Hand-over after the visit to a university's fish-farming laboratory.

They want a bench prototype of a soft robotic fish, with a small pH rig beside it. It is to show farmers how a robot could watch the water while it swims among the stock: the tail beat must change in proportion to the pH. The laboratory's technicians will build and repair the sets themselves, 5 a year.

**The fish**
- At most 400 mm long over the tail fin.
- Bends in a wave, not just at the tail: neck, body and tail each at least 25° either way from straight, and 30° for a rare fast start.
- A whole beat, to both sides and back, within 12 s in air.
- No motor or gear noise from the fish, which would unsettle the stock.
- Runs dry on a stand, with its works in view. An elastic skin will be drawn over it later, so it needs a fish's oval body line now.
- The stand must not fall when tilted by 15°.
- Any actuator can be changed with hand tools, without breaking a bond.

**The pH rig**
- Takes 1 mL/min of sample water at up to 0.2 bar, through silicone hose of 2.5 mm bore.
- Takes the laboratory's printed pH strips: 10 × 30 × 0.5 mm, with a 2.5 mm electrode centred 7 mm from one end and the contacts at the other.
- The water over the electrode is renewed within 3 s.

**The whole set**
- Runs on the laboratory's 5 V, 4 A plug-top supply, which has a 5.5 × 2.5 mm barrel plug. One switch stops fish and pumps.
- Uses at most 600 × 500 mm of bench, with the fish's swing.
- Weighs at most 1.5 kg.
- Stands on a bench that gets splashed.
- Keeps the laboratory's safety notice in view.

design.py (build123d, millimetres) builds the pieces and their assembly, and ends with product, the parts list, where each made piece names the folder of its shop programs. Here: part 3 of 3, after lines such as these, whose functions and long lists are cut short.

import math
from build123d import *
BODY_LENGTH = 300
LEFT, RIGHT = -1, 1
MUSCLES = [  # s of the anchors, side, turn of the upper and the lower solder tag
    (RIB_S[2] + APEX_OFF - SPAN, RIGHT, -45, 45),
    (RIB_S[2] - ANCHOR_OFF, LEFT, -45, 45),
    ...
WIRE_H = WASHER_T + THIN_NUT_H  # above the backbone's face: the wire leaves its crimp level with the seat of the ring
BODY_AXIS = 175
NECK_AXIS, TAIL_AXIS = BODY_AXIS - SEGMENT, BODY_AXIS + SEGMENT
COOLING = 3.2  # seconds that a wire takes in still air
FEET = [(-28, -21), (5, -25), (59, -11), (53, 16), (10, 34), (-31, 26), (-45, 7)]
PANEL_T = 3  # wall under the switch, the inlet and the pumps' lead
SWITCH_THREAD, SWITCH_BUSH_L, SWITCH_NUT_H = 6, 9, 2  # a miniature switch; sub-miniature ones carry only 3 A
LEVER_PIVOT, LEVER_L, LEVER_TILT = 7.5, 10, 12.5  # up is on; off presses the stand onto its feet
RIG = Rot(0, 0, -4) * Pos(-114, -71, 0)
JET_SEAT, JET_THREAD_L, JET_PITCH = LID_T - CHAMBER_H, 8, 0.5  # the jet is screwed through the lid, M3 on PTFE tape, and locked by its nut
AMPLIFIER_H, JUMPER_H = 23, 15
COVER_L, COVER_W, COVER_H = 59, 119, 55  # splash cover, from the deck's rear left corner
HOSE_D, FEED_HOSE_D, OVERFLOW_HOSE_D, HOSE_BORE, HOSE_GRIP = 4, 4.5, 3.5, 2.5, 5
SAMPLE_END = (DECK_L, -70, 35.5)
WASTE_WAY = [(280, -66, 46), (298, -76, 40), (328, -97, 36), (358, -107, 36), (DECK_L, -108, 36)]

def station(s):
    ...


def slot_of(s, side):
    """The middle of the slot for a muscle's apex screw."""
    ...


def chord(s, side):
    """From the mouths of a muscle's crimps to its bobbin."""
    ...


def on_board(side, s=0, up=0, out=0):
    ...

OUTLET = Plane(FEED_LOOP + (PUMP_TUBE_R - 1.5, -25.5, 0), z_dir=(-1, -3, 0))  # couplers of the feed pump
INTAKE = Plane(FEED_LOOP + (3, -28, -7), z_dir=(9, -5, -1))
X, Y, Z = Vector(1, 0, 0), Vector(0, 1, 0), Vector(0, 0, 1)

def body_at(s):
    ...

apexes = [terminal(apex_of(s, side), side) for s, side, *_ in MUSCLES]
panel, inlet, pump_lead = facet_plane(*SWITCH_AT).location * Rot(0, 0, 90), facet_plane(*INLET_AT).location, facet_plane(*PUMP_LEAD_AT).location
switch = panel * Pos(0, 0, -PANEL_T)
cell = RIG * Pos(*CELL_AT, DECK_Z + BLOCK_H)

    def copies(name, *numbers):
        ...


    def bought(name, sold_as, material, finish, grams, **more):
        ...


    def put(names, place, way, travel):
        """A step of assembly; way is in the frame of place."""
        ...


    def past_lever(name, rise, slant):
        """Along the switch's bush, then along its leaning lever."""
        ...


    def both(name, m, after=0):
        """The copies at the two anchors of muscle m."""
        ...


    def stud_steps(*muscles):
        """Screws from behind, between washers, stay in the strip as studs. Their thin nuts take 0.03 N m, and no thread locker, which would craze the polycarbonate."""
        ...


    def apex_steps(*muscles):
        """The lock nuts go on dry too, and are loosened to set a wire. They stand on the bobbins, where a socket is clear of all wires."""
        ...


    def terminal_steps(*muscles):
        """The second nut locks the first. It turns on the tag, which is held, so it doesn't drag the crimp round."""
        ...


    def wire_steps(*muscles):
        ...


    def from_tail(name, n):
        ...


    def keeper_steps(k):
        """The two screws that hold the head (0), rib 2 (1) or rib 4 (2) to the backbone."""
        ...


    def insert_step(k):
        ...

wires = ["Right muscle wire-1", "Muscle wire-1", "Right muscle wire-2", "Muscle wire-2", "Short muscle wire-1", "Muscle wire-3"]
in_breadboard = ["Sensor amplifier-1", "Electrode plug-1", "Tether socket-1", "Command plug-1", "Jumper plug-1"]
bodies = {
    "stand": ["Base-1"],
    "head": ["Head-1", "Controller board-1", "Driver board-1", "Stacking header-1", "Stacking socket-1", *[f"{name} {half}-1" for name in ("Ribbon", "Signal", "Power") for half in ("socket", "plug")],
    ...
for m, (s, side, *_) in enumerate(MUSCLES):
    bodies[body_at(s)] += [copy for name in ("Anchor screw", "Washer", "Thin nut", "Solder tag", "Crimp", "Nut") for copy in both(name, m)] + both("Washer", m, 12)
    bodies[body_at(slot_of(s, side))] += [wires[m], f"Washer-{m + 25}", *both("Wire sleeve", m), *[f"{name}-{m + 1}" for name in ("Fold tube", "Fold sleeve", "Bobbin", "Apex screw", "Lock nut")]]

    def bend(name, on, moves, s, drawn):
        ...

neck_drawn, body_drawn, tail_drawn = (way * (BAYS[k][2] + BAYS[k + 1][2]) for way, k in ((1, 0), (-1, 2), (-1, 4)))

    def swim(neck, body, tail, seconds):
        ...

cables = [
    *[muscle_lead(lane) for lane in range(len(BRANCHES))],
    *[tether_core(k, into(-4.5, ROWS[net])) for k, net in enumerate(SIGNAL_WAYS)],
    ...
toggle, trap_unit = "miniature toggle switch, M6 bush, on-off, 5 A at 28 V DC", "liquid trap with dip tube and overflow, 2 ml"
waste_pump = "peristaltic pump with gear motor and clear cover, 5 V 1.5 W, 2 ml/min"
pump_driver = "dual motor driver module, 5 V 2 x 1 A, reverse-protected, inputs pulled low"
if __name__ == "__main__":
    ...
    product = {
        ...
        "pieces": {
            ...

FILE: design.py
            **bought("Trap bowl", trap_unit, "PC", "clear", 1.6), **bought("Trap cap", trap_unit, "PC", "black plastic", 1.3),
            **bought("Feed pump", "peristaltic pump with gear motor, 5 V 1.5 W, 1 ml/min", "POM", "black plastic", 70),
            **bought("Waste pump", waste_pump, "POM", "white plastic", 68), **bought("Waste pump cover", waste_pump, "PC", "clear", 8), **bought("Waste pump screw", waste_pump, "steel", "zinc steel", 0.3),
            **bought("Sample hose", "silicone hose 2.5 x 4.5, 30 long", "silicone", "#dcdad6 plastic", 0.3, tube=FEED_HOSE_D),
            **bought("Feed hose", "silicone hose 2.5 x 4.5, 245 long", "silicone", "#dcdad6 plastic", 2.4, tube=FEED_HOSE_D),
            **bought("Feed pump tube", "silicone pump tube 2.5 x 4, 95 long", "silicone", "#c8d0e0 plastic", 0.6, tube=HOSE_D),
            **bought("Drain hose", "silicone hose 2.5 x 4, 30 long", "silicone", "#e0a0ac plastic", 0.3, tube=HOSE_D),
            **bought("Overflow hose", "silicone hose 2.5 x 3.5, 330 long", "silicone", "clear", 1.8, tube=OVERFLOW_HOSE_D),
            **bought("Waste hose", "silicone pump tube 2.5 x 4, 335 long", "silicone", "#e0a0ac plastic", 2.1, tube=HOSE_D),
            **bought("Breadboard", "solderless breadboard, 2.54 mm pitch, self-adhesive", "ABS", "white plastic", 28),
            **bought("Sensor amplifier", "pH buffer amplifier module, 6 pins in line, 5 V", "epoxy", "black plastic", 2),
            **{name: piece for kind, ways in (("Electrode", "1x3"), ("Command", "1x2"), ("Jumper", "2x2"))
               for name, piece in bought(f"{kind} plug", f"jumper plug {ways}, 2.54 mm pitch", "pa66", "black plastic", 0.5).items()},
            **bought("Tether socket", "polarised pin header 1x4, 2.54 mm pitch", "pa66", "black plastic", 0.3),
            **bought("Tether plug", "polarised crimp plug 1x4, 2.54 mm pitch", "pa66", "black plastic", 0.4),
            **bought("Side clip", "plastic spring clip, 25 mm jaw, 65 long", "pa66", "red plastic", 10),
            **bought("Spring clip", "plastic spring clip, 20 mm jaw", "pa66", "orange plastic", 6), **bought("Clip pad", "plastic spring clip, 20 mm jaw", "rubber", "#4a5aa8 plastic", 0.1),
            **bought("Pump driver", pump_driver, "FR4", "green plastic", 7),
            **bought("Pump driver chips", pump_driver, "epoxy", "black plastic", 2),
            **bought("Pump driver capacitor", pump_driver, "aluminium", "aluminium", 0.4),
        },
        "bodies": bodies,
        "joins": [
            ["Post-1", "Base-1", "glue"],
            *[[name, "Base floor-1", "glue"] for name in copies("Foot", *range(1, len(FEET) + 1))],
            # Epoxy, which doesn't craze polycarbonate
            *[["Backbone-1", f"{nth} rib-1", "glue"] for nth in ("First", "Third", "Fifth")], ["Backbone-1", "Fin-1", "glue"],
            *[[name, held, "press"] for k, held in enumerate(("Head-1", "Second rib-1", "Fourth rib-1")) for name in both("Insert", k)],
            *[[f"{name}-1", "Controller board-1", "solder"] for name in ("Stacking header", "Ribbon socket", "Signal socket")],
            *[[f"{name}-1", "Driver board-1", "solder"] for name in ("Stacking socket", "Power socket")],
            *[[f"{name} plug-1", f"{name} socket-1", "press"] for name in ("Ribbon", "Signal", "Power", "Tether")],
            ["Sensor plug-1", "pH sensor-1", "press"], *[[name, "Breadboard-1", "press"] for name in in_breadboard],
            ["Warning card-1", "Deck-1", "glue"], ["Breadboard-1", "Warning card-1", "glue"], ["Trap bowl-1", "Deck-1", "glue"],
            ["Drain nipple-1", "Cell lid-1", "glue"], ["Coupler-1", "Trap cap-1", "glue"],
            ["Clip pad-1", "Breadboard-1", "clamp"], ["Side clip-1", "Breadboard-1", "clamp"],
            # Hoses are stretched over their barbs, but drawn at their free size
            *[[f"{tube}-1", nipple, "press"] for tube, nipples in (("Sample hose", ["Coupler-3"]), ("Feed pump tube", ["Coupler-2", "Coupler-3"]), ("Feed hose", ["Coupler-2", "Jet-1"]), ("Drain hose", ["Drain nipple-1", "Trap bowl-1"]), ("Overflow hose", ["Trap bowl-1"]), ("Waste hose", ["Coupler-1"])) for nipple in nipples],
        ],
        "joints": [
            bend("body", "stand", "trunk", BODY_AXIS, body_drawn),
            bend("tail", "trunk", "tail", TAIL_AXIS, tail_drawn),
            bend("neck", "stand", "head", NECK_AXIS, neck_drawn),
            {"name": "switch", "type": "hinge", "on": "stand", "moves": "switch lever", "at": list((switch * Pos(0, 0, LEVER_PIVOT)).position), "axis": list(Plane(switch).y_dir), "range": [0, 2 * LEVER_TILT], "holds_by": ["Switch lever-1", "Switch-1"]},
        ],
        "drives": [{"joint": joint, "by": [f"Crimp-{2 * m}", wires[m - 1]], "rated": 0.0135, "peak": 0.019, "speed": 28} for joint, m in (("neck", 2), ("body", 3), ("tail", 5))],
        "springs": [{"copy": wires[m], "from": [body_at(s), list(chord(s, side).position)], "to": [body_at(slot_of(s, side)), list((apexes[m] * Pos(0, 0, WIRE_H)).position)]} for m, (s, side, *_) in enumerate(MUSCLES)],
        "cables": cables,
        "order": [
            {"put": ["Base-1"]},
            {"group": "switch", "steps": [{"put": ["Switch-1", "Switch lever-1"]}]},
            past_lever("@switch", -SWITCH_BUSH_L - 0.2, -LEVER_L), past_lever("Switch nut-1", SWITCH_BUSH_L - PANEL_T + 0.2, LEVER_L + 1),
            put(["Inlet-1"], inlet, Z, 20), put(["Inlet nut-1"], inlet, -Z, 17),
            {"put": copies("Cable tie", 1, 2), "in_place": "tied"},
            {"put": ["Base floor-1"], "from": [0, 0, -1], "travel": 10},
            {"put": copies("Tapping screw", 1, 2, 3, 4), "from": [0, 0, -1], "travel": 15},
            {"put": copies("Foot", *range(1, len(FEET) + 1)), "from": [0, 0, -1], "travel": 5},
            {"group": "controller", "steps": [{"put": ["Controller board-1"]}, put(["Stacking header-1"], on_board(LEFT), -Z, 4), put(["Ribbon socket-1", "Signal socket-1"], on_board(LEFT), Z, 4)]},
            {"group": "driver", "steps": [{"put": ["Driver board-1"]}, put(["Stacking socket-1"], on_board(RIGHT), -Z, 4), put(["Power socket-1"], on_board(RIGHT), Z, 4)]},
            {"group": "mount", "steps": [{"put": ["Second rib-1"]}, insert_step(1), {"put": ["Post-1"], "from": [0, 0, -1], "travel": 35}, {"put": ["Post screw-1"], "from": [-1, 0, 0], "travel": 10}]},
            {"group": "hoop", "steps": [{"put": ["Fourth rib-1"]}, insert_step(2)]},
            {"group": "nose", "steps": [{"put": ["Head-1"]}, insert_step(0)]},
            # Ribs 2 and 4 slide on over terminals that are already tight, and are only screwed: 20 further aft, they leave a straight driver and a socket room at every terminal again.
            {"group": "fish", "steps": [
                {"put": ["Backbone-1"]}, from_tail("First rib-1", 1),
                *stud_steps(0, 1, 2), *apex_steps(0, 1, 3), *terminal_steps(0, 1, 2), *wire_steps(0, 1),
                from_tail("@mount", 2), *keeper_steps(1), from_tail("Third rib-1", 3),
                *stud_steps(3, 4), *apex_steps(2, 5), *terminal_steps(3, 4), *wire_steps(2, 3),
                from_tail("@hoop", 4), *keeper_steps(2), from_tail("Fifth rib-1", 5),
                *stud_steps(5), *apex_steps(4), *terminal_steps(5), *wire_steps(4, 5),
                put(["Fin-1"], station(BODY_LENGTH), X, 14),
                put(copies("Stud standoff", 1, 2, 3), on_board(LEFT), Z, 6), put(copies("Standoff", 1, 2, 3), on_board(RIGHT), Z, 6),
                put(["@driver"], on_board(RIGHT), Z, 12), put(copies("Board screw", 4, 5, 6), on_board(RIGHT), Z, 6),
                put(["@controller"], on_board(LEFT), Z, 18), put(copies("Board screw", 1, 2, 3), on_board(LEFT), Z, 6),
                put(["@nose"], station(0), -X, 42), *keeper_steps(0)]},
            {"put": ["@fish"], "from": [0, 0, 1], "travel": 20},
            put(["Ribbon plug-1", "Signal plug-1", "Power plug-1"], station(0), X, 8),
            {"put": [*copies("Tape tag", 1, 2, 3), *copies("Flag tag", 1, 2)], "in_place": "wound"},
            # The nut can't pass the jet's shank and barb: it is run up the thread from the foot, the washer follows, and it is drawn down once the jet is in the lid.
            {"group": "jet", "steps": [{"put": ["Jet-1"]}, put(["Jet nut-1"], cell, -Z, JET_THREAD_L), put(["Jet washer-1"], cell, -Z, JET_THREAD_L)]},
            {"group": "lid", "steps": [{"put": ["Cell lid-1"]}, put(["@jet"], cell, Z, 6), put(["Drain nipple-1"], cell, Y, 7), put(["Cell seal-1"], cell, -Z, 3)]},
            {"group": "rig", "steps": [
                {"put": ["Deck-1"]}, put(copies("Rail", 1, 2), RIG, -Z, 10), put(copies("Wood screw", 1, 2, 3, 4), RIG, Z, 22), put(["Warning card-1"], RIG, Z, 5),
                put(["Cell block-1"], RIG, Z, 5), put(copies("Block screw", 1, 2), RIG, Z, 21), put(["pH sensor-1"], RIG, Z, 5), put(["@lid"], RIG, Z, 5), put(copies("Lid screw", 1, 2, 3, 4), RIG, Z, 14), put(["Sensor plug-1"], RIG, -Y, 8),
                put(["Trap bowl-1", "Trap cap-1"], RIG, Z, 8), put(["Coupler-1"], RIG, Z, 7),
                put(["Feed pump-1"], RIG, Z, 35), put(["Waste pump-1", "Waste pump cover-1", *copies("Waste pump screw", 1, 2, 3, 4)], RIG, Z, 35), put(copies("Tapping screw", 5, 6, 7, 8), RIG, Z, 15),
                {"put": ["Feed pump tube-1"], "in_place": "threaded"}, put(["Coupler-2"], RIG * OUTLET.location, Z, 7), put(["Coupler-3"], RIG * INTAKE.location, Z, 7),
                *[{"put": [f"{name} hose-1"], "in_place": "threaded"} for name in ("Sample", "Feed", "Drain", "Overflow", "Waste")],
                put(["Breadboard-1"], RIG, Z, 5), *[put([name], RIG, Z, AMPLIFIER_H + 2) for name in [*in_breadboard, "Tether plug-1"]],
                put(["Spring clip-1", *copies("Clip pad", 1, 2)], RIG, Y, 10), put(["Side clip-1"], RIG, -X, 10),
                put(copies("Spacer", 1, 2, 3), RIG, Z, 5), put(["Pump driver-1", "Pump driver chips-1", *copies("Pump driver capacitor", 1, 2, 3)], RIG, Z, 5), put(copies("Driver screw", 1, 2, 3), RIG, Z, 15)]},
            put(["@rig"], RIG, -Y, 20),
            put(["Splash cover-1"], RIG, Z, COVER_H), put(copies("Tapping screw", 9, 10), RIG, Z, 15),  # last, over the leads
        ],
        "show": [swim(-6, -28, -16, 0.8), swim(-6, -28, -28, 0.5), swim(neck_drawn, body_drawn, tail_drawn, COOLING),
                 swim(20, 8, 8, 0.8), swim(20, 8, 20, 0.5), swim(neck_drawn, body_drawn, tail_drawn, COOLING)],
        "spec": {
            "grams": 1200,  # an estimate: the fish without its skin, the stand and the sensor rig
            "volts": 5,
            "flows": [{"of": "water", "bar": 0.2, "in": list((RIG * Pos(*SAMPLE_END) * Pos(-1, 0.3)).position), "out": list((RIG * Pos(*WASTE_WAY[-1]) * Pos(-1, 0)).position), "bore": 0.8}],
        },
    }
